Firms that move presses and machine tools inside factories need a low, self-driven transport module for heavy loads. Three to fifteen of them work under one machine as a radio-controlled group. Many machines stand almost on the floor. The module must therefore first raise a machine by its edge, together with others around it, and then carry it on a landing spot underneath.

It works indoors on dry concrete with a friction of up to 0.7. Aisles are narrow, so it must turn on the spot under full load. Heading errors between modules must not strain the load. A raised load must stay up when power fails or the emergency stop (ISO 13850) is pressed. Riggers lift the module from a van with a small hoist and service it with hand tools. No cable or line may hang outside.

The maker is a builder of special vehicles with its own machining, welding and assembly shop. Outside suppliers cover casting, forging, moulding, sheet metal, gears, printing, coating, hydraulics and electronics.

| Need | Target or limit |
|---|---|
| Load carried per module | 2,500 kg |
| Load raised at a machine's edge | 1,200 kg |
| Gap under that edge | 30 mm high, 200 wide, 80 deep |
| Landing spot under the machine | 120 mm square |
| Carrying height, lowered | at most 240 mm |
| Carrying lift | at least 35 mm |
| Length and width, travelling | at most 750 x 900 mm |
| Mass | at most 165 kg |
| Speed under load | at least 8 m/min |
| Floor step under load | 10 mm |
| Supply | 48 V, at most 1,600 W |
| Running time | 4 h |
| Volume | 60 a year |

---

**What the load does to the module**

With a mass budget of 130 kg, six equal wheels carry (2,500 + 130) x 9.81 / 6 = 4.3 kN each. Turning on the spot drags the front and rear wheels sideways with 0.7 x 4.3 = 3.0 kN each. The edge load is 11.8 kN.

**Design decisions**

1. **Two lifts.** No wheeled body fits into a 30 mm gap, so a flat toe raises the edge and a pad carries the load. Carrying on the toe loses: 24.5 kN acting 102 mm ahead of the front axle tips with 2.5 kN·m. The module's own 1.3 kN, even if it all sat on the rear axle 330 mm back, resists with 0.4.

2. **A jack that stays behind.** The toe jack runs out 265 mm through an open slot and settles on its own foot. With the edge raised, the module then drives in past it until the pad's centre is up to 20 mm inside the machine's side. The toe rises from 26 to 236 mm, which is 21 above the lowered pad. One 210 mm cylinder with 44 mm of ends would be 254 long in a jack 184 high, so two stages of 105 mm telescope. The foot reaches 12 mm past the toe's tip, so the load stands inside it.

3. **Six fixed wheels.** Steered wheels lose because the 179 mm deck leaves 29 mm above a 150 mm wheel for a slewing bearing and its drive. The two front wheels on each side share a rocker with ±10° of swing. The pad stands 165 mm from the rear axle and 82.5 from the rocker pivots, so with a stiff frame on a flat floor its load divides equally over all wheels.

4. **One motor a side, with gears.** A gearmotor is 217 mm long. Two fit end to end across the tail with 4 mm between them; three pairs would fill the slot and the battery bay. Spur gears of module 2.5 carry the drive forward.
   - Needed: 4 x 3.0 kN x 165 / 726 x 75 mm = 205 N·m a side.
   - Given: 180 N·m at the gearbox x 30/20 = 270, about 250 after losses.
   - Speed: 3,000 / 150 = 20 rpm, or 9.4 m/min.
   - Axle, at the keyseat's inner end: (4.3 kN x 23 + 3.0 kN x 75 mm) / 1,250 mm³ = 260 MPa in 42CrMo4.
   - Outer axle bearing: (4.3 x 72 + 3.0 x 75) / 32 = 17 kN. An NJ206 has a static rating of about 36.
   - Both sums take equal wheel loads. The drive torque also tips the rocker and shifts load between its wheels; that, and the axle's fatigue at keyseat and shoulder, is still to be worked out.

5. **The arm beside the slot.** A bridge across the nose would block the jack, so the left side plate hangs on the cross plate alone. The torsion is 8.6 kN x 305 + 4.3 kN x 57 mm = 2.9 kN·m. The plate is 40 mm thick there: 2.9 kN·m / (0.275 x 143 x 40²) = 46 MPa, with 0.4° of twist. Its first 4 mm beside the slot's inner wall are only 30 thick and see 2.9 kN·m / (0.29 x 155 x 30²) = 72 MPa. At 30 mm throughout, the plate would twist more than twice as far. Two 12 mm dowels 120 mm apart take 24 kN each from the twist and 6 from the wheels' upward load, together 25 kN or 221 MPa in shear.

6. **A ram under the pad.** A Tr40 x 7 screw at 30% efficiency needs 24.5 kN x 7 / (2π x 0.3) = 91 N·m, and the room below holds the jack's travel screw. A 56 mm ram needs 24,525 N / (2,463 − 79 mm²) = 103 bar; its relief valve opens at 130. A 22208 spherical roller bearing lets the pad swivel freely, so heading errors don't twist the load. It also lets it tilt 3°, which is to be tested, since catalogues allow only about 2°. The 10 mm step takes 2.3°, so the bearing's maker must approve 3° under 24.5 kN, or a greased spherical plain bearing, made to the 22208's size, replaces it. An optical sensor in the pad's centre reads angle and slip.

7. **Keeping the load off the jack's rollers.** Four springs give 4 x 74 = 296 N and carry the 24 kg jack (235 N). Under load the jack stays down and its roller carriers rise instead. The ramps then ask about 4 x 122 N x 16/85 = 92 N of the travel screw. Mast and toe slide on bronze gibs, with 68 and 64 mm still engaged at full stroke. Each 40 mm cylinder needs 11.8 kN / 1,257 mm² = 94 bar before gib friction; 135 to 155 bar is the estimate at full stroke, against relief at 200.

8. **Stopping and holding.** The stop button opens two contactors, which takes the torque off every drive and shuts the seat valves. The wheel motors have spring brakes and the travel screw locks itself. A hose-burst valve guards the ram, and a load-holding valve sits on the jack's cylinder.

9. **Cables and hoses.** The jack's two hoses and sensor lead roll in a loop along the centre channel and cross in an open groove of the sledge. The pad's lead passes through a hollow guide pin and is coiled inside the ram. Lamp cables lie in grooves of the gear cases. With the mast raised, the arch of the jack's hoses stands about 23 mm above the jack's back. A cover of 1 mm sheet therefore hangs on the mast and rises round the arch; at full stroke its lower edge is still 1 mm below the top of the back.

**Bought parts**

Gearmotors, wheels, bearings, jack cylinders, power pack, 48 V 20 Ah battery, drives, safety controller, radio, camera, fans and a 0.5 t load ring.

**Making sixty a year**

- Most frame plates, gear cases and pad cylinder: milled 7075. Bores that must line up within a piece are cut in one set-up.
- Track wall and left side plate: S355, because the jack's rollers run in their tracks. The wall is laser-cut before milling.
- Jack foot, the cheeks of mast and toe, and toe plate: 42CrMo4, milled or laser-cut. The jack's base cheeks are milled 7075. The toe plate is one piece with its toe.
- Gears: 16MnCr5, hobbed and case-hardened. Axle and pivot gears sit on hexagons.
- Steel stands, not drawn yet: S355 tube between two plates, welded, then milled to height.
- Axles, ram, rings and pivot caps: turned. Bearing seats on the axles are ground.
- Deck, floors, lid, hose cover and fan guards: laser-cut and bent where needed. Deck, floors and lid have wide holes that take up bending tolerance.
- Faceted covers: PA12 printed from powder, since this volume doesn't repay moulds.

**Assembly and service**

1. Join cross plate, track wall, travel screw, pad cylinder, travel motor and spine.
2. Build the jack on a bench and set it into its tracks.
3. Add each side plate with its gearmotor, then rear axle, gears, gear case and the rocker with its two axles.
4. Raise the belly plate with battery and power pack; lower the control tray.
5. Close the covers and fit the wheels.

A hatch opens over the control terminals. The jack lifts out at the end of its tracks once its hoses and lead are off.

**Check against the brief**

| Target | Verdict |
|---|---|
| 2,500 kg carried | To be proof-loaded; the ram needs 103 bar and its relief opens at 130 |
| 1,200 kg at the edge | To be tested; pressure estimate 135 to 155 bar |
| Gap 30 x 200 x 80 mm | Met: 26 x 164 x 64, if the jack is down before the module pushes its toe in, and the machine's side stays 4 mm off the toe plate, where the toe's round heel fills the whole 30 |
| Landing spot 120 mm | Size met: pad 108 across. Place missed at hand-over: the pad's centre is at most 20 mm inside the machine's side, so at least 34 mm of the pad stand outside. The raised machine goes onto steel stands for 2,500 kg each, which come with the modules and are set with long handles. They are 225 high, 10 above the lowered pad and 11 below the raised toe; then the module draws in its jack and drives right under, which takes longer |
| Carrying height 240 mm | Met: 215 |
| Lift 35 mm | Met by the pad alone: 40. Missed on the 225 mm stands, from which a machine rises by only the last 30; they must come down to 255 − 35 = 220, if 5 mm over the lowered pad let the module in |
| 750 x 900 mm | Met: 681 x 803, over tail and hub screws |
| 165 kg | To be weighed; the piece-by-piece estimate is 147, above the 130 budget |
| 8 m/min | Met by ratio: 9.4 |
| 10 mm step | To be tested; the geometry allows it: 2.3° of the pad's 3°, with 6 mm left under the parked jack's foot |
| 48 V, 1,600 W | To be tested; turning takes 2 x 205 x 2.09 / 0.7 + 100 = about 1,320 W, but the wheel drives' limits of 21 A each allow 2 x 21 x 48 = 2,016 W and must be lowered to 15 A |
| 4 h | To be tested; 960 Wh allow 240 W on average |
| 60 a year | Processes suit it; not costed |
| Turning on the spot | To be tested; the calculation takes 205 of 250 N·m, but rolling resistance and the treads' twisting on the floor must be added to it |
| Group control, heading errors, emergency stop, holding | To be tested |
| Hoisting, service with hand tools | To be tested; the single load ring takes 0.5 t, but the angle at which the module hangs is open until its centre of gravity is worked out |
| No outside lines | Met: with the mast raised, a sheet cover encloses the arch of its hoses at the back and both sides |

**Trade-offs and open points**

- With the pad raised, its tilt stop bears only about 1 t at the edge by estimate. Loaded modules must keep to steps under 12 mm and slope changes under 5%. The stop and the ram's guide bands must be made to bear the full 24.5 kN there, say with a collar on the ram. It may cost pad height, but the stands must still fit into the 21 mm between lowered pad and raised toe.
- The cross plate's twist lets the left arm give way upward by about 2 mm at its rocker pivot, so the wheels there take less than their share. The left rear wheel and the right rocker's take more; how much is not yet calculated.
- With the jack fully out, the front wheels stop 5 mm short of the machine's side, or 1 if it touches the toe plate.
- At the travel drive's peak its guide rod is estimated at 540 MPa. Outward, the driver limits the force to 600 N.
- The jack foot is estimated at 470 MPa and the toe plate's neck at 340, both at the relief valve's 25 kN. These stresses and the guide rod's have yet to be set against the yield points of the steels as delivered.

**To be done next**

The model that follows has none of these changes yet; all four hold up its release.

1. Calculate the tilt stop and the ram's guide bands at full load.
2. Ask the bearing's maker about the tilt.
3. Draw the stands at 220 mm and try the set-down and the drive-in under them with a dummy load.
4. Work out the wheel loads with the drive torque and the left arm's twist, then the axles and bearings under them.

design.py (build123d, millimetres) builds the pieces and their assembly, and ends with product, the parts list, where each made piece names the folder of its shop programs. Its other words: bodies: what moves as one, the first standing still; joins: how the copies of a body hold; joints: a tree, each at 0 in the pose drawn; stops: copies that meet at the end of a range; couples: gears, screws, belts and cables; followers: pushed along until they touch; rolls: how it runs on the floor; springs: their two ends; cables: drawn only; order: each copy with the way it comes from, and how far; show: about six seconds of the product at work; along: threaded on before the wire is fixed; pushed: stays until it is moved on; carries: the load of its use; yearly: how many are made in a year; spec: the ratings, loads, sizes and flows of such a product; drives: what moves each axis; tools: tool points with their payload; unit: two parts of one bought reducer or screw; tolerances: datums, sizes and fits that matter, by piece. Part 1 of 5:

FILE: design.py
"""Six-wheeled swarm transport module for 2.5 t, with a swivel pad on a ram and a telescopic toe jack.

x runs forward, y to the left (the narrow arm), z up; the origin lies on the floor under the middle axle and the pad.
Frame plates and covers are drawn about that datum; turned, repeated and bought pieces about their own axis.
"""
import functools
from collections import defaultdict
from math import atan2, cos, degrees, hypot, pi, radians, sin, tan

from build123d import *


# ---------------------------------------------------------------- running gear
WHEEL_D, TREAD_W, TREAD_SET, RIM_D, HUB_D, HUB_L = 150, 50, 2, 124, 46, 57
AXLE_Z = WHEEL_D / 2
MODULE, PRESSURE_ANGLE, BACKLASH = 2.5, 20, 0.15  # spur gears
PINION_TEETH, SMALL_TEETH, AXLE_TEETH, IDLER_TEETH, PIVOT_TEETH = 20, 24, 30, 33, 36
GEAR_ROOM, GEAR_HUB, GEAR_FACE, TIP_ROOM = 20, 19.8, 18, 1.5
GEARBOX_RATIO = 100
TRAIN_TEETH = [PINION_TEETH, SMALL_TEETH, AXLE_TEETH, IDLER_TEETH, IDLER_TEETH, PIVOT_TEETH]
PIVOT_X = MODULE * (AXLE_TEETH + PIVOT_TEETH) / 2
AXLE_PITCH = 2 * PIVOT_X
TRAIN_X = [PIVOT_X - sum(MODULE * (a + b) / 2 for a, b in zip(TRAIN_TEETH[k:], TRAIN_TEETH[k + 1:])) for k in range(6)]
MOTOR_X, REAR_X = TRAIN_X[0], TRAIN_X[2]
IDLER_X = [TRAIN_X[1], TRAIN_X[3], TRAIN_X[4]]
ROCKER_AXLES = [0, AXLE_PITCH]
INNER_BEARING, OUTER_BEARING = (25, 52, 18), (30, 62, 16)  # 22205 for thrust inward, NJ206 for thrust outward: bore, outside, width
SEAT_BOSS_D, SEAT_BOSS_H = 57, 6  # in the rocker the 22205's seat stands up from the floor, into a recess of the axle gear
BEARING_RIB = 2.5  # keeps the NJ206's outer ring against its shoulder
AXLE_SEAL = (30, 37, 4)  # G 30 x 37 x 4
IDLER_NEEDLE, PINION_NEEDLE = (20, 26, 16), (35, 42, 12)  # HN2016 and HK3512
END_NEEDLE, SLEEVE_NEEDLE = (40, 47, 16), (45, 52, 25)  # full complement, F-4016 and HN4525
AXLE_D, COLLAR_D, PIVOT_D, PIN_D, PIN_L, PIN_SEAT = 25, 36, 40, 20, 40, 10
AXLE_HEX, PIVOT_HEX = (27, 30.5), (41, SLEEVE_NEEDLE[0])  # hexagon seats of the gears: across the flats, over the turned corners
HEX_PLAY, HEX_CORNER, HEX_OVERRUN = 0.1, 1, 0.6
KEYS = {10: (3, 3, 1.8, 1.4), 22: (6, 6, 3.5, 2.8), 25: (8, 7, 4, 3.3)}  # for DIN 6885 keys, by shaft: width, height, depth in shaft and hub
PINION_KEY, WHEEL_KEY, KEYWAY_ROOT, WASHER_T, WASHER_SPIGOT = 40, 45, 0.5, 3, 4
BUSH_ID, BUSH_OD, BUSH_FLANGE, SLEEVE_SEAT = 65, 71, 81, 67
BUSH_PRESS, BUSH_PLAY = 0.06, 0.15  # pressing in closes the bush by up to 0.06, which leaves 0.09 to run
THRUST_D, THRUST_T, CAP_D, CAP_T, CAP_CIRCLE = 56, 1.5, 48, 4, 30
K6, M6, PRESS, PLAY = 0.01, 0.02, 0.08, 0.05  # on the diameter of a shaft
PIN_SLIP, HOLE_POSITION = PIN_D + 0.08, 0.05  # the idler pins stand in the side plate and slip into the gear case, which its dowels locate
DOWEL_SLOT = 2  # a slot is that much longer than its dowel is thick

# ---------------------------------------------------------------- layers across one side, from the middle outward
SIDE_IN, SIDE_OUT, CASE_FACE, CASE_PAD = 219, 239, 275, 278
CASE_FLOOR = SIDE_OUT + GEAR_ROOM
ROCKER_IN, ROCKER_FLOOR, ROCKER_OUT = 279, 294, 335
ROCKER_SPLIT = ROCKER_FLOOR + GEAR_ROOM
BEARING_Y, WHEEL_Y = 315, 336
SEAL_Y = BEARING_Y + OUTER_BEARING[2] + 0.5
SHAFT_IN = SIDE_OUT - END_NEEDLE[2] - THRUST_T - 0.1
SHAFT_OUT = ROCKER_SPLIT + END_NEEDLE[2] + THRUST_T + 0.1
ROCKER_HALF, ROCKER_HIGH, ROCKER_CORNER, ROCKER_SWING = 129, 53, 27, 10
STOP_REACH, STOP_HEAD = 41, 16
STOP_Z = AXLE_Z + (ROCKER_HIGH + STOP_HEAD / 2 + STOP_REACH * sin(radians(ROCKER_SWING))) / cos(radians(ROCKER_SWING))

# ---------------------------------------------------------------- frame
BELLY, ARM_TOP, CASE_TOP, HOUSING_TOP, SHELF_Z = 22, 170, 168, 152, 128
NOSE_X, NOSE_CUT, SIDE_TAIL = 231, 30, -325
CROSS_BACK, CROSS_FRONT, CROSS_BOSS, CROSS_END_TOP, CROSS_LET_IN, LET_IN = -232, -202, 10, 165, 4, 3
CROSS_X, WALL_BACK = (CROSS_BACK + CROSS_FRONT) / 2, CROSS_FRONT - LET_IN
BOSS_BACK, BOSS_X = CROSS_BACK - CROSS_BOSS, CROSS_X - CROSS_BOSS / 2
ARM_DOWEL, ARM_DOWEL_Z = (12, 35), (33, 153)  # in the left arm's joint
CHANNEL, SLOT_Y, WALL_TOP, SPINE_Y, SPINE_FRONT, RIB_T = 36, 48, 175, -51, 141, 20
WALL_MID, SPINE_MID, SIDE_MID = (CHANNEL + SLOT_Y) / 2, (SPINE_Y - CHANNEL) / 2, (SIDE_IN + SIDE_OUT) / 2
CASE_BACK, CASE_KNEE, PAD_BACK, CASE_FRONT, LAMP_WAY_Z = -322.5, -170, 8, 142, 140
HOUSING_BACK, HOUSING_FRONT, EAR_BACK = -212, -101, -262
RING_FRONT, RING_Z, RING_X = -114, (140, 155), -133
GEARBOX_SPIGOT, GEARBOX_CIRCLE, GEARBOX_D, GEARBOX_L, GEARBOX_SHAFT = 60, 80, 90, 95, (22, 4, 50)  # the shaft: diameter, shoulder, end
MOTOR_SIDE, MOTOR_L, MOTOR_PLUGS, MOTOR_PLUG_HALF = 80, 122, (60, 104), 9  # the plugs of phases and encoder, from the motor's flange

# ---------------------------------------------------------------- pad and its ram
PAD_D, PAD_TOP, PAD_TILT, PAD_STROKE = 108, 215, 3, 40
PAD_BEARING, PAD_BEARING_Z = (40, 80, 23), 186  # 22208
PAD_SEAT = PAD_BEARING_Z + PAD_BEARING[2]
SUPPORT_WASHER = (40, 50, 2.5)  # DIN 988, under the pad's bearing
SHOULDER_Z = PAD_BEARING_Z - SUPPORT_WASHER[2]
BLOCK_HALF, BLOCK_Z, BORE_Z, PISTON_TOP, BORE_D, ROD_D = 52, 70, 84, 110, 56, 45
GLAND_FOOT, GLAND_SPIGOT, GLAND_TOP, GLAND_CIRCLE, PAD_CIRCLE = PISTON_TOP + PAD_STROKE, 62, 181, 74, 92
LAND_GAP = 0.6  # on the diameter: only the guide bands touch the bore and the rod
PISTON_BAND, PISTON_SEAL = (53, BORE_D, 90, 9.7), (48.5, BORE_D, 101, 3.2)  # grooves: inside, outside, lower edge, width
ROD_SEAL, ROD_BAND = (ROD_D, 53, 152, 6.3), (ROD_D, 48, 160.3, 15)
GLAND_SEAL = (57, GLAND_SPIGOT, 162, 3.6)
WIPER, PIN_SEAL, CORD = (ROD_D, 52, 4), (10, 16, 5), 3
SENSOR_D, SENSOR_RING_D, SENSOR_THREAD, CHAMBER_Z = 27, 54, 33, 98
GUIDE_X, GUIDE_D, GUIDE_BORE, GUIDE_L, STROKE_SENSOR = 9, PIN_SEAL[0], 5, 70, (-1, 8, 48)  # the sensor: x, diameter, length
PORT_Z, BURST_VALVE_L, FITTING_L = (87, 149.5), 22, 14

# ---------------------------------------------------------------- toe jack; v is measured from the middle of the slot
JACK_Y = (SLOT_Y + SIDE_IN) / 2
JACK_TRAVEL, JACK_DROP, JACK_STROKE = 265, 16, 105
ROLLER_D, ROLLER_W, ROLLER_STUD = 16, 11, 16
TRACK_DEEP, TRACK_RAMP, TRACK_BEND, TRACK_SPARE = 8.5, (100, 185), 150, 2
ROLLERS = [(-53, 125), (-120, 157)]
JACK_HALF, FACE_HALF, EDGE_V = 82, 76, 69  # above the wall the jack is narrower, and passes the pad with 3 to spare
RUNNER_X, RUNNER_Z, RUNNER_SIZE, RUNNER_OUT = (-160, -80), 141, (62, 14, 6), 85  # acetal runners guide the jack between the slot's walls
CARRIER_X, CARRIER_Z, CARRIER_GIVE, LEDGE_Z, LEDGE_RADIUS = (-125.5, -47), 117, JACK_DROP + TRACK_SPARE, 99, 6.5  # the rollers' sprung carriers
STEM_X, STEM_V, STEM_D, STEM_L, STEM_HEAD, STEM_THREAD = (-94, -68), 72, 8, 70, (13, 5.5), (6, 11)  # the shoulder screws that guide them
STEM_WASHER = (8.4, 16, 1.6)  # ISO 7089 M8: it seats the spring, and stops the carrier on a step in the bore
SPRING_WIRE, SPRING_D, SPRING_COILS, SPRING_FREE = 1.6, 13, 15, 75  # 74 N as fitted, 122 with the jack pressed down
SPRING_Z = CARRIER_Z - STEM_L + STEM_WASHER[2]
BASE_IN, MAST_WEB, MAST_STEP, CHEEK_OUT, CHEEK_IN, CAP_SCREW_V, TOE_SCREW_V = 62, 40, 48, 42, 27, 38, 35
JACK_BACK, BASE_BACK, BASE_FRONT, FACE_BACK, FACE_FRONT, TOE_TIP = -200, -194, -46, -36, -24, 28
FOOT_Z, FOOT_TOP, TOE_TOP, BASE_TOP, GUARD_TOP, CHEEK_TOP, FACE_TOP, JACK_TOP = JACK_DROP, 41, 42, 182, 190, 186, 184, 200
FOOT_X, HEEL_Z, FLOOR_TOP, HEEL_RADIUS, NECK_TOP = (-162, 40), FOOT_Z + 1, 37, 4, 57
RIB_X, TONGUE_X, MAST_X, MAST_SHOULDER, TOE_BACK, HEEL_FRONT = (-158, -124), (-98, -58), (-192, -45), -108, -104, -78
GIB_W, GIB_H, GIB_L, GIB_HOLES = 10, 12, CHEEK_TOP - FLOOR_TOP, (35, 114)  # bronze gibs on both flanks of each rib and tongue
RIB_IN, TONGUE_OUT = BASE_IN - GIB_H, CHEEK_OUT + GIB_H
YOKE_BACK, YOKE_Z, EYE_BOLT_X = -48, (84, 160), -85
CYLINDER_X, CYLINDER_D, CYLINDER_ROD, CYLINDER_L = (-140, -76), 50, 25, CHEEK_TOP - FLOOR_TOP
BARREL_TOP, CAP_RECESS = FOOT_TOP + CYLINDER_L, FOOT_TOP - FLOOR_TOP  # the mast's cylinder hangs head down under its cap
PORT_R, PORT_ANGLE, BARREL_PORTS, EYE_D, EYE_T = 27, 30, (15, 138), 12, 8  # banjo ports: their faces, their angle from the line of centres, their heights
EAR_CIRCLE, EAR_ANGLE, EAR_T, STROKE_BAR_ANGLE = 60, 145, 6, 50
VALVE_BACK, VALVE_V, VALVE_Z, VALVE_PORTS = -193, (-8, 26), (46, 72), [(-177.5, 19), (-186, 5)]
HOSE_BORE, SLIDE, CLEAR = (-154, -40, 32), 0.2, 0.5
HOSE_COVER_T, HOSE_COVER_HALF, HOSE_COVER_Z = 1, 51, (82, 157)  # the cover's wings end under the mast's arms
SCREW_Y, SCREW_Z, SCREW_D, SCREW_LEAD, NUT_D, NUT_L = 2, 43, 12, 3, 22, 30
TRAVEL_D, TRAVEL_L, TRAVEL_SPIGOT, TRAVEL_CIRCLE, TRAVEL_SHAFT = 40, 88, 26, 34, (10, 30)  # the travel gearmotor; its shaft: diameter, length
TRAVEL_KEY, TRAVEL_KEY_Z, DRIVER_BOX = 14, 22, (67, 32, 37)  # the box of its driver: length, height, reach from the axis
SLEDGE_FRONT, NUT_FRONT, NUT_LOCK_X, BRACKET_X, BRACKET_TOP = -140, -162, -166.5, (127, 139), 98
FINGER_X, FINGER_W, FINGER_Z, FINGER_H, FINGER_TIP, HOSE_GROOVE, HOSE_PITCH = -178, 20, 59, 10, 60, (14, 8), 4.2
HOSE_LANE, HOSE_BEND, HOSE_MOUTH, LOOP_FRONT, LOOP_Z = -28.2, 20, 18, 3, (25, 66)  # the rolling loop of the jack's hoses
LIMIT_AT, LIMIT_D, LIMIT_L = (29, 59), 6.5, 30  # the proximity switches at both ends of the travel
SCREW_BEARING, SCREW_THRUST, THRUST_RECESS = (8, 22, 7), (10, 24, 4), 2.5  # 608, and AXK 1024 between two washers
SCREW_END = BRACKET_X[0] + THRUST_RECESS - SCREW_THRUST[2] - 0.1
RAIL_D, RAIL_Y, RAIL_Z, RAIL_SEAT, RAIL_LOCK_X = 16, 24.5, 46, 8, -206.5  # the sledge's guide rod; the drive's peak bends it with 540 MPa
PACK_FACE, PAD_PORTS, JACK_PORTS = -85, [(-110, PORT_Z[0]), (-110, 136)], [(-115, 40), (-100, 40)]  # on the power pack

# ---------------------------------------------------------------- covers
SHEET, SKIN, ROOF_Z, ROOF_HALF, WING_SLOPE, TAIL_SLOPE = 2, 3, 179, 178, 8.5, 10
DECK_FRONT, DECK_BEND, TAIL_X, CORNER_X, CORNER_ANGLE, PANEL_TOP, FLOOR_SLOPE = -203, -257, -437, -302, 52, 143, 7
TAIL_HALF = ROCKER_OUT - (CORNER_X - TAIL_X) * tan(radians(CORNER_ANGLE))
LID_EDGE, LID_KNEE, LID_CHIN, LID_BOTTOM, FRONT_X, LID_LIP = -41, 203, 150, 36, 232, -216
COVER_TOP, SKIRT_KINK, CHANNEL_COVER_Z, CHANNEL_SHEET = 172, -58, (173, 152), 1.5
TAIL_FAN, NOSE_FAN = (92, 82.5, 84), (60, 50, 58)  # frame, screw spacing, opening
FAN_DEEP, GUARD_T, FAN_ALONG, FAN_Z, NOSE_FAN_AT = 25, 1, 124, 84, (-181, 68)
LAMP_CUT, LAMP_Z, LAMP_DEEP, LAMP_BOARD, LAMP_SCREW_PITCH, BOARD_T = 33, 94, 6, (38, 72), 64, 1.6
LED_SPOTS = [(u, v) for u in (-10, 10) for v in (-28.5, -9.5, 9.5, 28.5)]
CAMERA_Z, STOP_AT, START_AT, SWITCH_AT, SWITCH_Z = 141, (-360, 205), (-318, 204), (-337, -218), 160
BAR_X, BAR_SIDE, SOCKET_X, NOSE_BACK = (-156, 138), 10, 78, 104
TRAY_T, TRAY_X, TRAY_FRONT, TRAY_HALF, UNIT_Z, UNIT_H, UNIT_SCREWS = 3, -339, -256, 178, 89, 90, 52
BOARD_AT, BOARD_SIZE, STANDOFF = (-287, 5), (60, 180), 8
BOARD_HOLES = [(u, k * v) for u, v in ((-25, 85), (25, 85), (-12, 30)) for k in (-1, 1)]
CONTROL_UNITS = {"Servo drive": (32, 75, [-136, -100, 136]), "Contactor": (28, 70, [-66, -34]), "Converter": (32, 80, [0]),
                 "Safety controller": (45, 85, [43]), "Computer": (45, 90, [93])}  # width, depth, places along the tray

X, Y, Z = Vector(1, 0, 0), Vector(0, 1, 0), Vector(0, 0, 1)
SIDES = {1: "left", -1: "right"}
CUT, TRIM = Mode.SUBTRACT, Mode.INTERSECT


# ================================================================ sketches and features
def outline(*corners):
    """A polygon; a corner with a third number is rounded by that radius."""
    with BuildSketch() as sketch:
        Polygon(*[corner[:2] for corner in corners], align=None)
        for u, v, *radius in corners:
            if radius and radius[0]:
                fillet(sketch.vertices().sort_by_distance((u, v, 0))[0], radius[0])
    return sketch.sketch


def oblong(u0, u1, v0, v1, radius=0):
    return outline((u0, v0, radius), (u1, v0, radius), (u1, v1, radius), (u0, v1, radius))


def disc(u, v, d):
    with BuildSketch() as sketch, Locations((u, v)):
        Circle(d / 2)
    return sketch.sketch


def slot(u, v, length, width, angle=0):
    with BuildSketch() as sketch, Locations((u, v)):
        SlotOverall(length, width, rotation=angle)
    return sketch.sketch


def hexagon(flats, corner=0):
    """Its corners lie on x."""
    with BuildSketch() as sketch:
        RegularPolygon(flats / 2, 6, major_radius=False)
        if corner:
            fillet(sketch.vertices(), corner)
    return sketch.sketch


def octagon(u, v, half_u, half_v, corner):
    quarter = [(half_u, half_v - corner), (half_u - corner, half_v)]
    upper = quarter + [(-a, b) for a, b in reversed(quarter)]
    return outline(*[(u + k * a, v + k * b) for k in (1, -1) for a, b in upper])


def mirrored(*half):
    """A polygon that is symmetric about v = 0, from its corners at positive v."""
    return outline(*half, *[(u, -v, *radius) for u, v, *radius in reversed(half)])


def folded(thickness, *line):
    """The section of a bent sheet that lies left of the line; the inner radius is one thickness."""
    points = [Vector(p) for p in line]
    ways = [(b - a).normalized() for a, b in zip(points, points[1:])]
    near, far = [], []
    for point, a, b in zip(points, [ways[0], *ways], [*ways, ways[-1]]):
        turn = a.cross(b).Z
        across = point + Z.cross(a + b) * (thickness / (1 + a.dot(b)))
        bent = abs(turn) > 1e-6
        near.append((point.X, point.Y, bent * thickness * (1 + (turn > 0))))
        far.append((across.X, across.Y, bent * thickness * (1 + (turn < 0))))
    return outline(*near, *reversed(far))


def slab(across, start, end, sketch, mode=Mode.ADD):
    """Extrudes a sketch across "x" (drawn in y, z), "y" (in x, z), "z" (in x, y) or a plane."""
    plane = {"x": Plane.YZ, "y": Plane.XZ, "z": Plane.XY}[across] if isinstance(across, str) else across
    way = Y if plane is not across and across == "y" else plane.z_dir
    extrude(Pos(way * start) * plane.location * sketch, end - start, dir=way, mode=mode)


def spun(*profile):
    """A solid of revolution about z, from (diameter, z) corners."""
    return Solid.revolve((Plane.XZ * outline(*[(d / 2, *rest) for d, *rest in profile])).face(), 360, Axis.Z)


def rod(d, z0, z1, bore=0, lead=0):
    """A cylinder or tube along z, with lead-in chamfers outside."""
    wall = [(d - 2 * lead, z0), (d, z0 + lead), (d, z1 - lead), (d - 2 * lead, z1)] if lead else [(d, z0), (d, z1)]
    return spun((bore, z0), *wall, (bore, z1))


def facing(point, way, across=None):
    return Plane(point, x_dir=across, z_dir=way).location


def sink(places, cutter):
    add([place * cutter for place in places], mode=CUT)


def seat(places, d, depth, lead=0.5):
    """A flat-bottomed or through bore with a lead-in, into the face that each place stands on."""
    mouth = [(d + 2 * lead, 0), (d, -lead)] if lead else [(d, 0)]
    sink(places, spun((0, 0), *mouth, (d, -depth), (0, -depth)))


def drill_point(d, depth):
    return [(d, -depth), (0, -depth - d / 2 / tan(radians(70)))]


def dowel_hole(places, d, depth):
    sink(places, spun((0, 0), (d, 0), (d, -depth - 0.5), (d - 0.2, -depth - 0.5), *drill_point(d - 0.2, depth + 1.5)))


def tapped_hole(d, pitch, depth):
    core = round(d - pitch, 1)
    return spun((0, 0), (d, 0), (d, -depth), (core, -depth), *drill_point(core, depth + 2 * pitch))


def facet(*points):
    """The plane through three points, looking upward."""
    a, b, c = map(Vector, points)
    normal = (b - a).cross(c - a)
    return Plane(a, z_dir=normal if normal.Z > 0 else -normal)


def under(solid, planes, inset=0):
    """What lies under all the planes, each moved inward by the inset."""
    for plane in planes:
        solid = solid.split(plane.offset(-inset), Keep.BOTTOM)
    return solid


def prism(sketch, z0, z1):
    return Solid.extrude((Pos(0, 0, z0) * sketch).face(), Z * (z1 - z0))


def right_hand(left, about=Plane.XZ):
    with BuildPart() as part:
        mirror(left, about)
    return part.part


# ================================================================ screws
PITCH = {3: 0.5, 4: 0.7, 5: 0.8, 6: 1, 8: 1.25, 10: 1.5}
CLEARANCE = {2.9: 3.4, 3: 3.4, 4: 4.5, 5: 5.5, 6: 6.6, 8: 9, 10: 11}
CAP_HEAD = {3: 5.5, 4: 7, 5: 8.5, 6: 10, 8: 13, 10: 16}
COUNTERBORE = {3: 6.5, 4: 8, 5: 10, 6: 11, 8: 15, 10: 18}
BUTTON_HEAD = {3: 5.7, 4: 7.6, 5: 9.5, 10: 17.5}
CLINCH = {3: (4.2, 6.3, 1.5), 4: (5.4, 7.9, 2)}  # shank, body, height
CAP, SUNK, BUTTON, TAPPING = "Cap screw", "Countersunk screw", "Button screw", "Tapping screw"
STANDARD = {CAP: "ISO4762 M", SUNK: "ISO10642 M", BUTTON: "ISO7380 M", TAPPING: "TAPPING "}


class Screws:
    """A row of like screws. Each place is a head's seat, with z pointing out of the work."""

    def __init__(self, kind, d, length, way, points):
        self.kind, self.d, self.length, self.way = kind, d, length, Vector(way)
        self.places = [facing(point, way) for point in points]
        self.name = f"{kind} {'' if kind == TAPPING else 'M'}{d}x{length}"

    def clear(self, head=0, wide=False):
        """Cuts the clearance holes, with their countersinks, or with counterbores of the depth `head`.

        Wide holes take up the tolerance of bent sheet, and let it slide when the frame flexes.
        """
        hole, depth = CLEARANCE[self.d + wide], self.length
        if self.kind == SUNK:
            mouth = [(0, 0), (2.24 * self.d, 0), (hole, (hole - 2.24 * self.d) / 2)]
        elif head:
            mouth = [(0, head), (COUNTERBORE[self.d], head), (COUNTERBORE[self.d], 0), (hole, 0)]
        else:
            mouth = [(0, 0), (hole, 0)]
        sink(self.places, spun(*mouth, (hole, -depth), (0, -depth)))

    def tap(self, through=0):
        """Cuts the tapped holes: blind, or through to that distance from the seat."""
        pitch = PITCH[self.d]
        sink(self.places, rod(self.d, -through, 0) if through else tapped_hole(self.d, pitch, self.length + 1.6 * pitch))

    def clinch(self):
        """Cuts the holes for self-clinching nuts."""
        sink(self.places, rod(CLINCH[self.d][0], -self.length, 0))

    def threads(self, grip):
        """The tapped holes of a bought unit that lies `grip` under the heads."""
        ends = [[tuple(place.position - self.way * far) for far in (grip, self.length + 1.6 * PITCH[self.d])] for place in self.places]
        return [{"male": False, "d": self.d, "pitch": PITCH[self.d], "from": a, "to": b} for a, b in ends]


class Pins:
    """A row of 8 x 20 spring pins that carry the shear of a butt joint. Each place lies in the joint, with z toward the hammer."""

    def __init__(self, way, points):
        self.way, self.places = Vector(way), [facing(point, way) for point in points]

    def through(self):
        sink(self.places, rod(8, 0, 30))

    def blind(self):
        sink(self.places, spun((0, 0), (8, 0), *drill_point(8, 11)))


def sideways(kind, d, length, y, spots, outward=1):
    """A row on each side, at the distance y from the middle."""
    return {s: Screws(kind, d, length, Y * (s * outward), [(x, s * y, z) for x, z in spots]) for s in SIDES}


def on_plane(kind, d, length, plane, spots, height=0):
    return Screws(kind, d, length, plane.z_dir, [plane.from_local_coords((u, v, height)) for u, v in spots])


def square(u, v, spacing):
    return [(u + a * spacing / 2, v + b * spacing / 2) for b in (-1, 1) for a in (-1, 1)]


def circle(d, angles, u=0, v=0):
    return [(u + d / 2 * cos(radians(a)), v + d / 2 * sin(radians(a))) for a in angles]


def axial(s, x, y, turn=0, z=AXLE_Z, outward=1):
    """A place on side s whose z lies along an axle; its x is turned up from the horizontal."""
    return facing((x, s * y, z), Y * (s * outward), (cos(radians(turn)), 0, sin(radians(turn))))


def jack_rows(spots):
    return [(x, JACK_Y + s * v) for x, v in spots for s in SIDES]


def sloped(point, toward, angle):
    """A roof plane through the point that falls by the angle toward that side."""
    normal = Z * cos(radians(angle)) + toward * sin(radians(angle))
    return Plane(point, x_dir=X - normal * normal.X, z_dir=normal)


def upright(point, normal):
    """A wall plane whose y points up."""
    return Plane(point, x_dir=Z.cross(Vector(normal)), z_dir=normal)


APRON = sloped((DECK_BEND, 0, ROOF_Z), -X, TAIL_SLOPE)
LID_SLOPE = degrees(atan2(ROOF_Z - ARM_TOP - SHEET, -LID_LIP - ROOF_HALF))
LID_BAND = sloped((0, -ROOF_HALF, ROOF_Z), -Y, LID_SLOPE)
BAR_V = -26
FAN_WALL = {s: upright((CORNER_X - FAN_ALONG * cos(radians(CORNER_ANGLE)), s * (ROCKER_OUT - FAN_ALONG * sin(radians(CORNER_ANGLE))), FAN_Z),
                       (-sin(radians(CORNER_ANGLE)), s * cos(radians(CORNER_ANGLE)), 0)) for s in SIDES}
NOSE_WALL = upright((FRONT_X, *NOSE_FAN_AT), X)
LAMP_FACE = {s: upright((NOSE_X - LAMP_CUT / 2, s * (CASE_PAD - LAMP_CUT / 2), LAMP_Z), (1, s, 0)) for s in SIDES}
TAIL_ROOF = [sloped((0, ROOF_HALF, ROOF_Z + SKIN), Y, WING_SLOPE), sloped((DECK_BEND, 0, ROOF_Z + SKIN), -X, TAIL_SLOPE)]
STOP_PLACE, START_PLACE = [facing((x, y, ROOF_Z + SKIN + (x - DECK_BEND) * tan(radians(TAIL_SLOPE))), APRON.z_dir, APRON.x_dir) for x, y in (STOP_AT, START_AT)]

# Every screw into metal is fitted with medium thread locker.
# frame
CROSS_SCREWS = {1: sideways(CAP, 10, 35, SIDE_OUT - 10.5, [(BOSS_X + u, z) for u in (-10, 10) for z in (53, 97, 131)])[1],
                -1: sideways(CAP, 10, 30, SIDE_OUT - 10.5, [(CROSS_X, z) for z in (36, 114, 148)])[-1]}
WALL_SCREWS = Screws(CAP, 8, 35, -X, [(CROSS_BACK + 8.5, y, z) for y in (WALL_MID, SPINE_MID) for z in (35, 85, 125, 165)])
RIB_SPOTS = [(0, z) for z in (36, 108, 142)]
RIB_OUTER_SCREWS = sideways(CAP, 8, 30, SIDE_OUT - 8.5, RIB_SPOTS)[-1]
RIB_INNER_SCREWS = sideways(SUNK, 8, 30, CHANNEL, RIB_SPOTS, -1)[-1]
CHANNEL_FACE = {1: SLOT_Y, -1: -SPINE_Y}
BLOCK_SCREWS = {s: sideways(SUNK, 8, 30, y, [(x, z) for x in (-43, 43) for z in (82, 104)])[s] for s, y in CHANNEL_FACE.items()}
BLOCK_PINS = {s: Pins(Y * s, [(x, s * CHANNEL, 78) for x in (-25, 25)]) for s in SIDES}
CROSS_PINS = Pins(-Y, [(CROSS_X, -SIDE_IN - CROSS_LET_IN, z) for z in (56, 94)])
WALL_PINS = {s: Pins(-X, [(WALL_BACK, y, z) for z in (105, 145)]) for s, y in ((1, WALL_MID), (-1, SPINE_MID))}
RIB_OUTER_PINS, RIB_INNER_PINS = [Pins(way, [(0, y, z) for z in (54, 125)]) for way, y in ((-Y, -SIDE_IN - LET_IN), (Y, SPINE_Y + LET_IN))]
BRACKET_SCREWS = {s: sideways(SUNK, 6, 25, y, [(sum(BRACKET_X) / 2, z) for z in (33 if s > 0 else 77, 91)])[s] for s, y in CHANNEL_FACE.items()}
RING_SCREWS = {s: sideways(SUNK, 6, 25, y, [(x, sum(RING_Z) / 2) for x in (-182, -143)])[s] for s, y in CHANNEL_FACE.items()}
EYE_SCREW = Screws(CAP, 10, 25, -Z, [(RING_X, 0, RING_Z[0])])
# running gear
GEARBOX_SCREWS = sideways(CAP, 6, 25, SIDE_OUT - 6.5, circle(GEARBOX_CIRCLE, range(45, 360, 90), MOTOR_X, AXLE_Z))
CASE_SCREWS = sideways(CAP, 8, 35, CASE_FACE - 10, [(MOTOR_X, 33), (MOTOR_X, 117), (-170, 154), (-126, 120), (-45, 33), (38, 33), (128, 33)])
PLATE_SCREWS = sideways(SUNK, 10, 50, CASE_PAD, [(22, 155), (22, 127), (102, 155)])
STOP_SCREWS = sideways(CAP, 10, 20, CASE_PAD, [(PIVOT_X + k * STOP_REACH, STOP_Z) for k in (-1, 1)])
HOUSING_SCREWS = sideways(SUNK, 10, 80, ROCKER_OUT, [(-116, 139), (-148, 139), (-198, 118), (-198, 36), (-124, 36)])
CASE_DOWELS, HOUSING_DOWELS = [(132, 48), (-250, 33)], [(-112, 100), (-203, 98)]
ROCKER_SCREWS = sideways(CAP, 8, 30, ROCKER_OUT - 9, [(PIVOT_X + u, AXLE_Z + v) for u in (-46, 46) for v in (-43, 43)])
ROCKER_DOWELS = [(PIVOT_X + u, AXLE_Z - 47) for u in (-98, 98)]
GREASE_PLUGS = sideways(CAP, 6, 12, ROCKER_OUT, [(PIVOT_X, AXLE_Z + 41)])
CAP_SPOTS = circle(CAP_CIRCLE, range(0, 360, 45))
WHEEL_SCREWS = {x: sideways(BUTTON, 10, 25, WHEEL_Y + HUB_L + WASHER_T, [(x, AXLE_Z)]) for x in (REAR_X, *ROCKER_AXLES)}
# pad
GLAND_SCREWS = on_plane(SUNK, 6, 20, Plane.XY, circle(GLAND_CIRCLE, (-35, 0, 35, 145, 180, 215)), GLAND_TOP)
PAD_SCREWS = on_plane(SUNK, 5, 16, Plane.XY, circle(PAD_CIRCLE, range(20, 360, 90)), PAD_TOP)
CHANNEL_SCREWS = [Screws(BUTTON, 4, 8, X * k, [(k * (BLOCK_HALF + CHANNEL_SHEET), y, top - 18) for y in (-24, 24)]) for k, top in zip((-1, 1), CHANNEL_COVER_Z)]
# jack
TRAVEL_SPOTS = circle(TRAVEL_CIRCLE, range(45, 360, 90))
TRAVEL_SCREWS = on_plane(CAP, 4, 12, upright((BRACKET_X[0] + 5, SCREW_Y, SCREW_Z), -X), TRAVEL_SPOTS)
FOOT_SCREWS = Screws(SUNK, 8, 45, -Z, [(*spot, FOOT_Z) for spot in jack_rows([(x, 72) for x in (-152, -132, -110)])])
BACK_SCREWS = Screws(SUNK, 6, 16, -X, [(JACK_BACK, JACK_Y + s * EDGE_V, z) for s in SIDES for z in (100, 160)])
MAST_ROD_SCREW = Screws(SUNK, 8, 35, -Z, [(CYLINDER_X[0], JACK_Y, FOOT_Z)])
EAR_SCREWS = Screws(CAP, 4, 12, -Z, [(*spot, CHEEK_TOP - EAR_T) for spot in circle(EAR_CIRCLE, (EAR_ANGLE, -EAR_ANGLE), CYLINDER_X[0], JACK_Y)])
BARREL_SCREW = Screws(SUNK, 8, 30, -Z, [(CYLINDER_X[1], JACK_Y, HEEL_Z)])
ROD_SCREW = Screws(SUNK, 8, 25, Z, [(CYLINDER_X[1], JACK_Y, JACK_TOP)])
MAST_FLOOR_SCREWS = Screws(SUNK, 6, 35, -Z, [(*spot, HEEL_Z) for spot in jack_rows([(-113.5, 34), (-51.5, 52)])])
MAST_CAP_SCREWS = on_plane(CAP, 8, 20, Plane.XY, jack_rows([(-182, CAP_SCREW_V), (-127, CAP_SCREW_V)]), JACK_TOP - 8.5)
HOSE_COVER_SCREWS = Screws(BUTTON, 4, 8, -X, [(MAST_X[0] - HOSE_COVER_T, JACK_Y + v, JACK_TOP - 6) for v in (-20, 20)])
TOE_CAP_SCREWS = on_plane(CAP, 8, 20, Plane.XY, jack_rows([(-94, TOE_SCREW_V), (-61, TOE_SCREW_V)]), JACK_TOP - 8.5)
YOKE_SCREWS = Screws(CAP, 6, 20, X, [(FACE_BACK - 6.5, JACK_Y + s * TOE_SCREW_V, z) for s in SIDES for z in (110, 138)])
FACE_SCREWS = Screws(CAP, 6, 16, X, [(FACE_FRONT - 6.5, JACK_Y + v, z) for v in (-20, 0, 20) for z in (100, 134)])
STRIP_Z = (80, 111, 142)
STRIP_SCREWS = Screws(CAP, 5, 16, X, [(FACE_FRONT - 5.5, JACK_Y + s * EDGE_V, z) for s in SIDES for z in STRIP_Z])
LONG_GUARD, LONG_GUARD_X, SHORT_GUARD_X = (52, (-12, 12)), JACK_BACK + 26, (-119, -57)
TOE_GUARD, TOE_GUARD_X = (FACE_FRONT - BASE_FRONT, (-5.5, 5.5)), (FACE_FRONT + BASE_FRONT) / 2
LONG_GUARD_SCREWS, SHORT_GUARD_SCREWS = [{s: on_plane(CAP, 5, 12, Plane.XY, [(x, JACK_Y + s * EDGE_V) for x in row], GUARD_TOP - 5.5) for s in SIDES}
                                         for row in ([LONG_GUARD_X + u for u in LONG_GUARD[1]], SHORT_GUARD_X)]
TOE_GUARD_SCREWS = on_plane(CAP, 4, 10, Plane.XY, jack_rows([(TOE_GUARD_X + u, EDGE_V) for u in TOE_GUARD[1]]), GUARD_TOP - 4)
BASE_GIBS = [(RIB_X[0] + GIB_W / 2, FOOT_TOP), (RIB_X[1] - GIB_W / 2, FOOT_TOP)]  # middle, lower end
TOE_GIBS = [(TONGUE_X[0] + GIB_W / 2, HEEL_Z), (TONGUE_X[1] - GIB_W / 2, FLOOR_TOP)]
BASE_GIB_SCREWS, TOE_GIB_SCREWS = [{s: Screws(CAP, 3, 16, Y * (s * out), [(x, JACK_Y + s * (v - 3.5 * out), z + up) for x, z in gibs for up in GIB_HOLES]) for s in SIDES}
                                   for gibs, v, out in ((BASE_GIBS, RIB_IN, -1), (TOE_GIBS, TONGUE_OUT, 1))]
RUNNER_HOLES = (-20, 20)
RUNNER_SCREWS = {(s, x): Screws(CAP, 3, 12, Y * s, [(x + u, JACK_Y + s * (RUNNER_OUT - 4), RUNNER_Z) for u in RUNNER_HOLES]) for s in SIDES for x in RUNNER_X}
# covers
BELLY_SCREWS = Screws(BUTTON, 5, 10, -Z, [(x, y, BELLY - SHEET) for y, row in ((-SIDE_MID, (-180, -80, 60, 215)), (WALL_MID, (-150, -30, 90, 180)), (SPINE_MID, (-150, 90))) for x in row])
BATTERY_SCREWS = Screws(BUTTON, 5, 10, -Z, [(*spot, BELLY - SHEET) for spot in square(107, -135, 120)])
PACK_SCREWS = Screws(BUTTON, 5, 10, -Z, [(x, y, BELLY - SHEET) for x in (-117, -93) for y in (-190, -100)])
FLOOR_SCREWS = Screws(BUTTON, 5, 10, -Z, [(x, s * y, BELLY - SHEET) for x, y in ((CROSS_X, 80), (CROSS_X, 170), (-308, SIDE_MID)) for s in SIDES])
DECK_SCREWS = on_plane(BUTTON, 5, 10, Plane.XY, [(-213, y) for y in (-170, -62, 0, 62, 170)], ROOF_Z)
FLAP_SCREWS = sideways(BUTTON, 4, 10, ROCKER_OUT + SHEET, [(-235, 119)])
PANEL_SCREWS = sideways(BUTTON, 5, 10, ROCKER_OUT, [(-250, 96), (-250, 30)])
LOW_TAIL_SCREWS, TOP_TAIL_SCREWS = TAIL_SCREWS = [Screws(BUTTON, 4, 10, -X, [(TAIL_X - SHEET, s * 145, z) for s in SIDES]) for z in (56, 126)]
HATCH_SCREWS = on_plane(BUTTON, 3, 8, APRON, [(u, s * 165) for u in (-78, -150) for s in SIDES], SHEET)
LOW_FAN_SCREWS, TOP_FAN_SCREWS = [{s: on_plane(BUTTON, 4, 35, FAN_WALL[s], square(0, 0, TAIL_FAN[1])[k:k + 2]) for s in SIDES} for k in (0, 2)]
NOSE_FAN_SCREWS = on_plane(BUTTON, 4, 35, NOSE_WALL, square(0, 0, NOSE_FAN[1]), GUARD_T)
LID_SCREWS = Screws(BUTTON, 4, 8, Z, [*[(x, -46, ROOF_Z) for x in (-175, -121, -54)], *[(x, -231, ARM_TOP + SHEET) for x in (-185, -114, 124, 190)]])
BAR_SPOTS = [(x, BAR_V) for x in (BAR_X[0] + 12, sum(BAR_X) / 2, BAR_X[1] - 12)]
BAR_SCREWS = Screws(BUTTON, 4, 10, -LID_BAND.z_dir, [LID_BAND.from_local_coords((u, v, -SHEET)) for u, v in BAR_SPOTS])
LID_STOP_SCREWS = on_plane(SUNK, 5, 12, Plane.XY, [(x, -231) for x in (-50, 56)], ARM_TOP + 5)
STRIP_TOP_SCREWS = {s: on_plane(BUTTON, 3, 8, Plane.XY, [(x, s * 266) for x in (42, 122)], ARM_TOP) for s in SIDES}
COVER_SCREWS = sideways(SUNK, 3, 10, CASE_PAD, [(1, 161), (-52, 161)])
SKIRT_SCREWS = sideways(SUNK, 3, 10, CASE_PAD, [(1, 146), (-52, 143), (-20, 28)])
LAMP_COVER_SCREWS = sideways(CAP, 4, 20, SIDE_OUT + 10, [(192, 149), (192, 39)])
LAMP_SCREWS = {s: on_plane(TAPPING, 2.9, 9.5, LAMP_FACE[s], [(0, k * LAMP_SCREW_PITCH / 2) for k in (-1, 1)], BOARD_T - LAMP_DEEP) for s in SIDES}
NOSE_SCREWS = sideways(SUNK, 4, 20, SLOT_Y, [(186, 159), (168, 149), (201, 44), (215, 44)])[1]
CAMERA_SCREWS = sideways(CAP, 3, 12, 22, [(190, CAMERA_Z), (205, CAMERA_Z)])[1]
RANGE_SCREWS = sideways(CAP, 3, 12, 24, [(198, 80), (198, 111)])[1]
# electrics
TRAY_SCREWS = on_plane(BUTTON, 5, 10, Plane.XY, [(x, s * SIDE_MID) for x in (-266, -304) for s in SIDES], SHELF_Z + TRAY_T)
UNIT_ROW = Screws(BUTTON, 4, 10, X, [(TRAY_X + TRAY_T, y, UNIT_Z + k * UNIT_SCREWS / 2) for *_, row in CONTROL_UNITS.values() for y in row for k in (-1, 1)])
RADIO_SCREWS = Screws(BUTTON, 4, 8, -Z, [(BOARD_AT[0], y, SHELF_Z) for y in (115, 165)])
BOARD_SCREWS = on_plane(BUTTON, 3, 8, Plane.XY, [(BOARD_AT[0] + u, BOARD_AT[1] + v) for u, v in BOARD_HOLES], SHELF_Z + STANDOFF + BOARD_T)


# ================================================================ frame
def track(x, z):
    """The way of a jack roller that rests at x, z: level, down a ramp, and open upward at its end.

    The ramp goes a little deeper than the floor, so that the standing jack puts no load on its rollers.
    """
    start, end = [x - ROLLERS[0][0] + along for along in TRACK_RAMP]
    low, high = ROLLER_D / 2, ROLLER_D / 2 + 0.3
    skew = tan(atan2(JACK_DROP, end - start) / 2)
    last, sunk, sky = x + JACK_TRAVEL, z - JACK_DROP, WALL_TOP + 15
    foot, deepest = end + (end - start) * TRACK_SPARE / JACK_DROP, sunk - low - TRACK_SPARE
    return outline((x - low, z - low, low), (start - low * skew, z - low, TRACK_BEND - low), (foot - low * skew, deepest, TRACK_BEND + low),
                   (last + low, deepest, low), (last + low, sky), (last - high, sky), (last - high, sunk + high, 2),
                   (end + high * skew, sunk + high, TRACK_BEND - high), (start + high * skew, z + high, TRACK_BEND + high), (x - low, z + high, low))


def housing_groove(middle, width, play=0.2):
    return oblong(middle - (width + play) / 2, middle + (width + play) / 2, 0, 200)


def side_plate(s):
    with BuildPart() as plate:
        slab("y", s * SIDE_IN, s * SIDE_OUT, outline(
            (SIDE_TAIL, BELLY), (NOSE_X, BELLY), (NOSE_X, ARM_TOP - NOSE_CUT), (NOSE_X - NOSE_CUT, ARM_TOP), (CROSS_FRONT + 8, ARM_TOP),
            (CROSS_FRONT, CROSS_END_TOP, 9), (BOSS_BACK, CROSS_END_TOP), (BOSS_BACK - 4, SHELF_Z, 9), (SIDE_TAIL + 12, SHELF_Z), (SIDE_TAIL, SHELF_Z - 12)))
        joint = BOSS_X if s > 0 else CROSS_X
        slab("y", s * SIDE_IN, s * (SIDE_IN + CROSS_LET_IN), housing_groove(joint, 2 * (CROSS_FRONT - joint)), CUT)
        seat([axial(s, MOTOR_X, SIDE_IN, outward=-1)], GEARBOX_SPIGOT, SIDE_OUT - SIDE_IN)
        bearing_seat([axial(s, REAR_X, SIDE_OUT)])
        seat([axial(s, x, SIDE_OUT) for x in IDLER_X], PIN_D, PIN_SEAT)
        seat([axial(s, PIVOT_X, SIDE_OUT)], END_NEEDLE[1], SIDE_OUT - SIDE_IN)
        seat([axial(s, PIVOT_X, SIDE_IN, outward=-1)], THRUST_D + 1, SIDE_OUT - SIDE_IN - END_NEEDLE[2])
        dowel_hole([axial(s, x, SIDE_OUT, z=z) for x, z in CASE_DOWELS], 8, 10)
        CROSS_SCREWS[s].clear(head=11)
        GEARBOX_SCREWS[s].clear(head=7)
        PLATE_SCREWS[s].tap(through=CASE_PAD - SIDE_IN)
        LAMP_COVER_SCREWS[s].tap(through=31)
        for row in (CASE_SCREWS[s], FLOOR_SCREWS, TRAY_SCREWS):
            row.tap()
        if s > 0:
            for roller in ROLLERS:
                slab("y", SIDE_IN, SIDE_IN + TRACK_DEEP, track(*roller), CUT)
            seat([axial(s, BOSS_X, SIDE_OUT, z=z) for z in ARM_DOWEL_Z], ARM_DOWEL[0], SIDE_OUT - SIDE_IN, 0)
        else:
            CROSS_PINS.through()
            slab("y", -SIDE_IN, -SIDE_IN - LET_IN, housing_groove(0, RIB_T), CUT)
            for x0, x1, z0, z1 in ((-110, -22, 100, 154), (-135, -60, 42, 58), (140, 178, 44, 150)):  # lightening
                slab("y", -SIDE_IN, -SIDE_IN - 12, oblong(x0, x1, z0, z1, 7), CUT)
            RIB_OUTER_PINS.through()
            RIB_OUTER_SCREWS.clear(head=9)
            for row in (BELLY_SCREWS, LID_SCREWS, LID_STOP_SCREWS):
                row.tap()
    return plate.part


def make_side_plate_left():
    return side_plate(1)


def make_side_plate_right():
    return side_plate(-1)


def make_cross_plate():
    end, top = SIDE_IN + CROSS_LET_IN, ROOF_Z - SHEET
    with BuildPart() as plate:
        slab("x", CROSS_BACK, CROSS_FRONT, outline((-end, BELLY), (end, BELLY), (end, CROSS_END_TOP), (ROOF_HALF - 1, top), (1 - ROOF_HALF, top), (-end, CROSS_END_TOP)))
        # Behind the slot the plate alone carries the left arm, in torsion: it is thicker there. Two dowels take the twist, two rows of screws the bending
        slab("x", CROSS_BACK, BOSS_BACK, oblong(SLOT_Y + 4, end, BELLY, CROSS_END_TOP))
        dowel_hole([axial(1, BOSS_X, end, z=z) for z in ARM_DOWEL_Z], ARM_DOWEL[0], ARM_DOWEL[1] - SIDE_OUT + end)
        slab("x", CROSS_FRONT, WALL_BACK, housing_groove(WALL_MID, SLOT_Y - CHANNEL, 0.6), CUT)  # for plate as rolled
        slab("x", CROSS_FRONT, WALL_BACK, housing_groove(SPINE_MID, -SPINE_Y - CHANNEL), CUT)
        slab("x", CROSS_BACK, CROSS_FRONT, oblong(-185, -75, 134, 160, 9), CUT)  # cable way
        slab("x", CROSS_BACK, CROSS_FRONT, oblong(-188, -68, 42, 120, 12), CUT)
        slab("x", CROSS_BACK, CROSS_BACK + 22, oblong(-25, 24, 66, 155, 12), CUT)
        screw_end = [facing((CROSS_FRONT, SCREW_Y, SCREW_Z), X)]
        seat(screw_end, *SCREW_BEARING[1:])
        seat(screw_end, 16, SCREW_BEARING[2] + 2, 0)
        seat([facing((CROSS_FRONT, RAIL_Y, RAIL_Z), X)], RAIL_D, RAIL_SEAT)
        sink([Pos(RAIL_LOCK_X, RAIL_Y)], rod(4, BELLY, RAIL_Z))
        seat([facing((CROSS_FRONT, *LIMIT_AT), X)], LIMIT_D + 0.1, CROSS_FRONT - CROSS_BACK, 0)
        for row in WALL_PINS.values():
            row.through()
        CROSS_PINS.blind()
        WALL_SCREWS.clear(head=9)
        for row in (*CROSS_SCREWS.values(), DECK_SCREWS, FLOOR_SCREWS):
            row.tap()
    return plate.part


def channel_holes(s):
    for rows in (BLOCK_SCREWS, BRACKET_SCREWS, RING_SCREWS):
        rows[s].clear()
    BLOCK_PINS[s].through()
    WALL_PINS[s].blind()
    WALL_SCREWS.tap()
    BELLY_SCREWS.tap()


def make_track_wall():
    with BuildPart() as wall:
        slab("y", CHANNEL, SLOT_Y, outline((WALL_BACK, BELLY), (NOSE_X, BELLY), (NOSE_X, LID_CHIN - 2), (LID_KNEE - 1, WALL_TOP), (WALL_BACK, WALL_TOP)))
        for roller in ROLLERS:
            slab("y", SLOT_Y, SLOT_Y - TRACK_DEEP, track(*roller), CUT)
        slab("y", CHANNEL, SLOT_Y, slot(FINGER_X + JACK_TRAVEL / 2, FINGER_Z, JACK_TRAVEL + FINGER_W + FINGER_H + 2, FINGER_H + 1), CUT)  # too narrow for a fingertip
        channel_holes(1)
        NOSE_SCREWS.clear()
    return wall.part


def make_spine():
    """Second wall of the centre channel, under the lid."""
    top, dip = ROOF_Z - SHEET, WALL_TOP - 1
    with BuildPart() as spine:
        slab("y", -CHANNEL, SPINE_Y, outline((WALL_BACK, BELLY), (SPINE_FRONT, BELLY), (SPINE_FRONT, 140), (95, top), (48, top), (42, dip, 9), (-42, dip, 9), (-48, top), (WALL_BACK, top)))
        slab("y", SPINE_Y, SPINE_Y + LET_IN, housing_groove(0, RIB_T), CUT)
        slab("y", -CHANNEL, SPINE_Y, oblong(-125, -80, 76, 150, 9), CUT)
        slab("y", -CHANNEL, SPINE_Y, oblong(-125, -70, 30, 50, 9), CUT)
        channel_holes(-1)
        RIB_INNER_PINS.through()
        RIB_INNER_SCREWS.clear()
        LID_SCREWS.tap()
    return spine.part


def make_rib():
    """Carries the pad's load to the right side plate."""
    outer, inner, dip = -SIDE_IN - LET_IN, SPINE_Y + LET_IN, 146
    with BuildPart() as rib:
        slab("x", -RIB_T / 2, RIB_T / 2, outline((outer, BELLY), (inner, BELLY), (inner, 160), (-78, 160), (-78, dip, 9), (-188, dip, 9), (-188, 160), (outer, 160)))
        slab("x", -RIB_T / 2, RIB_T / 2, oblong(-175, -95, 55, 113, 20), CUT)
        RIB_OUTER_PINS.blind()
        RIB_INNER_PINS.blind()
        RIB_OUTER_SCREWS.tap()
        RIB_INNER_SCREWS.tap()
    return rib.part


def make_ring_plate():
    with BuildPart() as plate:
        slab("z", *RING_Z, oblong(CROSS_FRONT + 0.5, RING_FRONT - 0.5, -CHANNEL, CHANNEL))
        EYE_SCREW.clear()
        for row in RING_SCREWS.values():
            row.tap()
    return plate.part


# ================================================================ gear cases, rockers, shafts and gears
def bearing_seat(places):
    """For an inner axle bearing, with a relief so that only the outer ring meets the floor."""
    seat(places, *INNER_BEARING[1:])
    seat(places, INNER_BEARING[1] - 8, INNER_BEARING[2] + CLEAR, 0)

def outer_seat(places, y):
    """For an outer axle bearing and its seal, from the face at y. The outer ring's load stands still, so it slides in (H7)."""
    seat(places, OUTER_BEARING[1], BEARING_Y + OUTER_BEARING[2] - y)
    seat(places, OUTER_BEARING[1] - 8, SEAL_Y - y, 0)
    seat(places, AXLE_SEAL[1], ROCKER_OUT - y, 0)


def hole_and_slot(y, dowels, d, depth):
    """Where a cover goes onto two dowels: a reamed hole for the first, and for the second a slot that points at it."""
    (x0, z0), (x1, z1) = dowels
    dowel_hole([axial(1, x0, y, z=z0, outward=-1)], d, depth)
    slab("y", y, y + depth + 0.5, slot(x1, z1, d + DOWEL_SLOT, d, degrees(atan2(z1 - z0, x1 - x0))), CUT)


def gear_room(y, spots):
    """Packed with grease; the faces round it are closed with liquid sealant."""
    for x, teeth in spots:
        slab("y", y, y + GEAR_ROOM, disc(x, AXLE_Z, MODULE * (teeth + 2) + 2 * TIP_ROOM), CUT)
    slab("y", y, y + GEAR_ROOM, oblong(spots[0][0], spots[-1][0], AXLE_Z - 19, AXLE_Z + 19), CUT)


@functools.cache
def make_gear_case_left():
    with BuildPart() as case:
        slab("y", SIDE_OUT, CASE_PAD, outline((CASE_BACK, BELLY, 30), (CASE_FRONT, BELLY), (CASE_FRONT, CASE_TOP), (CASE_KNEE, CASE_TOP), (HOUSING_BACK, HOUSING_TOP),
                                              (HOUSING_BACK - 12, SHELF_Z, 9), (CASE_BACK, SHELF_Z, 30)))
        slab("y", CASE_FACE, CASE_PAD, oblong(CASE_BACK - 1, PAD_BACK, 0, 200), CUT)
        gear_room(SIDE_OUT, list(zip(TRAIN_X, TRAIN_TEETH)))
        slab("y", SIDE_OUT, CASE_FLOOR, disc(MOTOR_X, AXLE_Z, PINION_NEEDLE[1] + 20), CUT)  # tool room round the pinion's bearing seat
        slab("y", SIDE_OUT, SIDE_OUT + 6.5, oblong(CASE_BACK, CASE_FRONT + 1, LAMP_WAY_Z - 3.25, LAMP_WAY_Z + 3.25), CUT)  # lamp cable
        slab("y", SIDE_OUT, SIDE_OUT + 22, oblong(-100, -10, 126, 160, 9), CUT)
        seat([axial(1, x, CASE_FLOOR, outward=-1) for x in IDLER_X], PIN_SLIP, PIN_L - PIN_SEAT - GEAR_ROOM + 0.5)
        seat([axial(1, MOTOR_X, CASE_FLOOR, outward=-1)], PINION_NEEDLE[1], PINION_NEEDLE[2] + 0.5)
        seat([axial(1, REAR_X, CASE_FLOOR, outward=-1)], OUTER_BEARING[1] + 2, CASE_FACE - CASE_FLOOR, 0)  # passes over the axle's outer bearing
        seat([axial(1, PIVOT_X, CASE_FLOOR, outward=-1)], BUSH_OD, CASE_PAD - CASE_FLOOR, 0)
        seat([axial(1, PIVOT_X, CASE_PAD)], BUSH_FLANGE + 1, 2, 0)
        hole_and_slot(SIDE_OUT, CASE_DOWELS, 8, 10)
        dowel_hole([axial(1, x, CASE_FACE, z=z) for x, z in HOUSING_DOWELS], 8, 10)
        CASE_SCREWS[1].clear(head=14)
        PLATE_SCREWS[1].clear()
        for rows in (STOP_SCREWS, HOUSING_SCREWS, STRIP_TOP_SCREWS, COVER_SCREWS, SKIRT_SCREWS):
            rows[1].tap()
    return case.part


def make_gear_case_right():
    return right_hand(make_gear_case_left())


@functools.cache
def make_rear_housing_left():
    ear_top, notch = 127, (40, 86)
    with BuildPart() as housing:
        slab("y", CASE_FACE, ROCKER_OUT, outline((EAR_BACK, BELLY), (HOUSING_FRONT, BELLY), (HOUSING_FRONT, HOUSING_TOP), (HOUSING_BACK, HOUSING_TOP),
                                                 (HOUSING_BACK, ear_top, 11), (EAR_BACK, ear_top), (EAR_BACK, notch[1]), (HOUSING_BACK, notch[1], 11),
                                                 (HOUSING_BACK, notch[0], 11), (EAR_BACK, notch[0])))
        for y0, y1 in ((ROCKER_OUT - SHEET, ROCKER_OUT), (CASE_FACE, ROCKER_OUT - 18)):
            slab("y", y0, y1, oblong(EAR_BACK - 1, HOUSING_BACK, 0, 200), CUT)
        outer_seat([axial(1, REAR_X, CASE_FACE, outward=-1)], CASE_FACE)
        hole_and_slot(CASE_FACE, HOUSING_DOWELS, 8, 10)
        HOUSING_SCREWS[1].clear()
        PANEL_SCREWS[1].tap()
        FLAP_SCREWS[1].tap()
    return housing.part


def make_rear_housing_right():
    return right_hand(make_rear_housing_left())


def make_rocker_case():
    """Drawn on the left side; turned about the pivot's upright it is the right one."""
    with BuildPart() as case:
        slab("y", ROCKER_IN, ROCKER_SPLIT, octagon(PIVOT_X, AXLE_Z, ROCKER_HALF, ROCKER_HIGH, ROCKER_CORNER))
        chamfer(case.faces().sort_by(Axis.Y)[-1].edges(), 2)
        gear_room(ROCKER_FLOOR, [(ROCKER_AXLES[0], AXLE_TEETH), (PIVOT_X, PIVOT_TEETH), (ROCKER_AXLES[1], AXLE_TEETH)])
        add([axial(1, x, ROCKER_FLOOR) * rod(SEAT_BOSS_D, 0, SEAT_BOSS_H) for x in ROCKER_AXLES])
        bearing_seat([axial(1, x, ROCKER_FLOOR + SEAT_BOSS_H) for x in ROCKER_AXLES])
        seat([axial(1, PIVOT_X, ROCKER_FLOOR)], SLEEVE_SEAT, ROCKER_FLOOR - ROCKER_IN)
        dowel_hole([axial(1, x, ROCKER_SPLIT, z=z) for x, z in ROCKER_DOWELS], 5, 8)
        ROCKER_SCREWS[1].tap()
    return case.part


def make_rocker_cover():
    with BuildPart() as cover:
        slab("y", ROCKER_SPLIT, ROCKER_OUT, octagon(PIVOT_X, AXLE_Z, ROCKER_HALF - 2, ROCKER_HIGH - 2, ROCKER_CORNER - 1))
        outer_seat([axial(1, x, ROCKER_SPLIT, outward=-1) for x in ROCKER_AXLES], ROCKER_SPLIT)
        seat([axial(1, PIVOT_X, ROCKER_SPLIT, outward=-1)], END_NEEDLE[1], ROCKER_OUT - ROCKER_SPLIT)
        seat([axial(1, PIVOT_X, ROCKER_OUT)], THRUST_D + 1, ROCKER_OUT - ROCKER_SPLIT - END_NEEDLE[2])
        hole_and_slot(ROCKER_SPLIT, ROCKER_DOWELS, 5, 8)
        ROCKER_SCREWS[1].clear(head=10)
        GREASE_PLUGS[1].tap(through=ROCKER_OUT - ROCKER_SPLIT)
    return cover.part


def keyseat(d, middle, length):
    """A keyseat in a shaft along z, facing +x."""
    width, _, depth, _ = KEYS[d]
    slab("x", d / 2 - depth, d / 2 + 1, slot(0, middle, length, width, 90), CUT)


def hexagon_seat(flats, start, end, root=0):
    """Six flats on a shaft along z, one facing +x; in a shaft that is quenched their ends are rounded."""
    low = (flats - HEX_PLAY) / 2
    for angle in range(0, 360, 60):
        slab(Plane.XZ.rotated((0, 0, angle)), -flats / 2, flats / 2, oblong(low, flats, start, end, root), CUT)


def keyway(d, start, end):
    width, *_, depth = KEYS[d]
    slab("z", start, end, oblong(0, d / 2 + depth, -width / 2, width / 2, KEYWAY_ROOT), CUT)
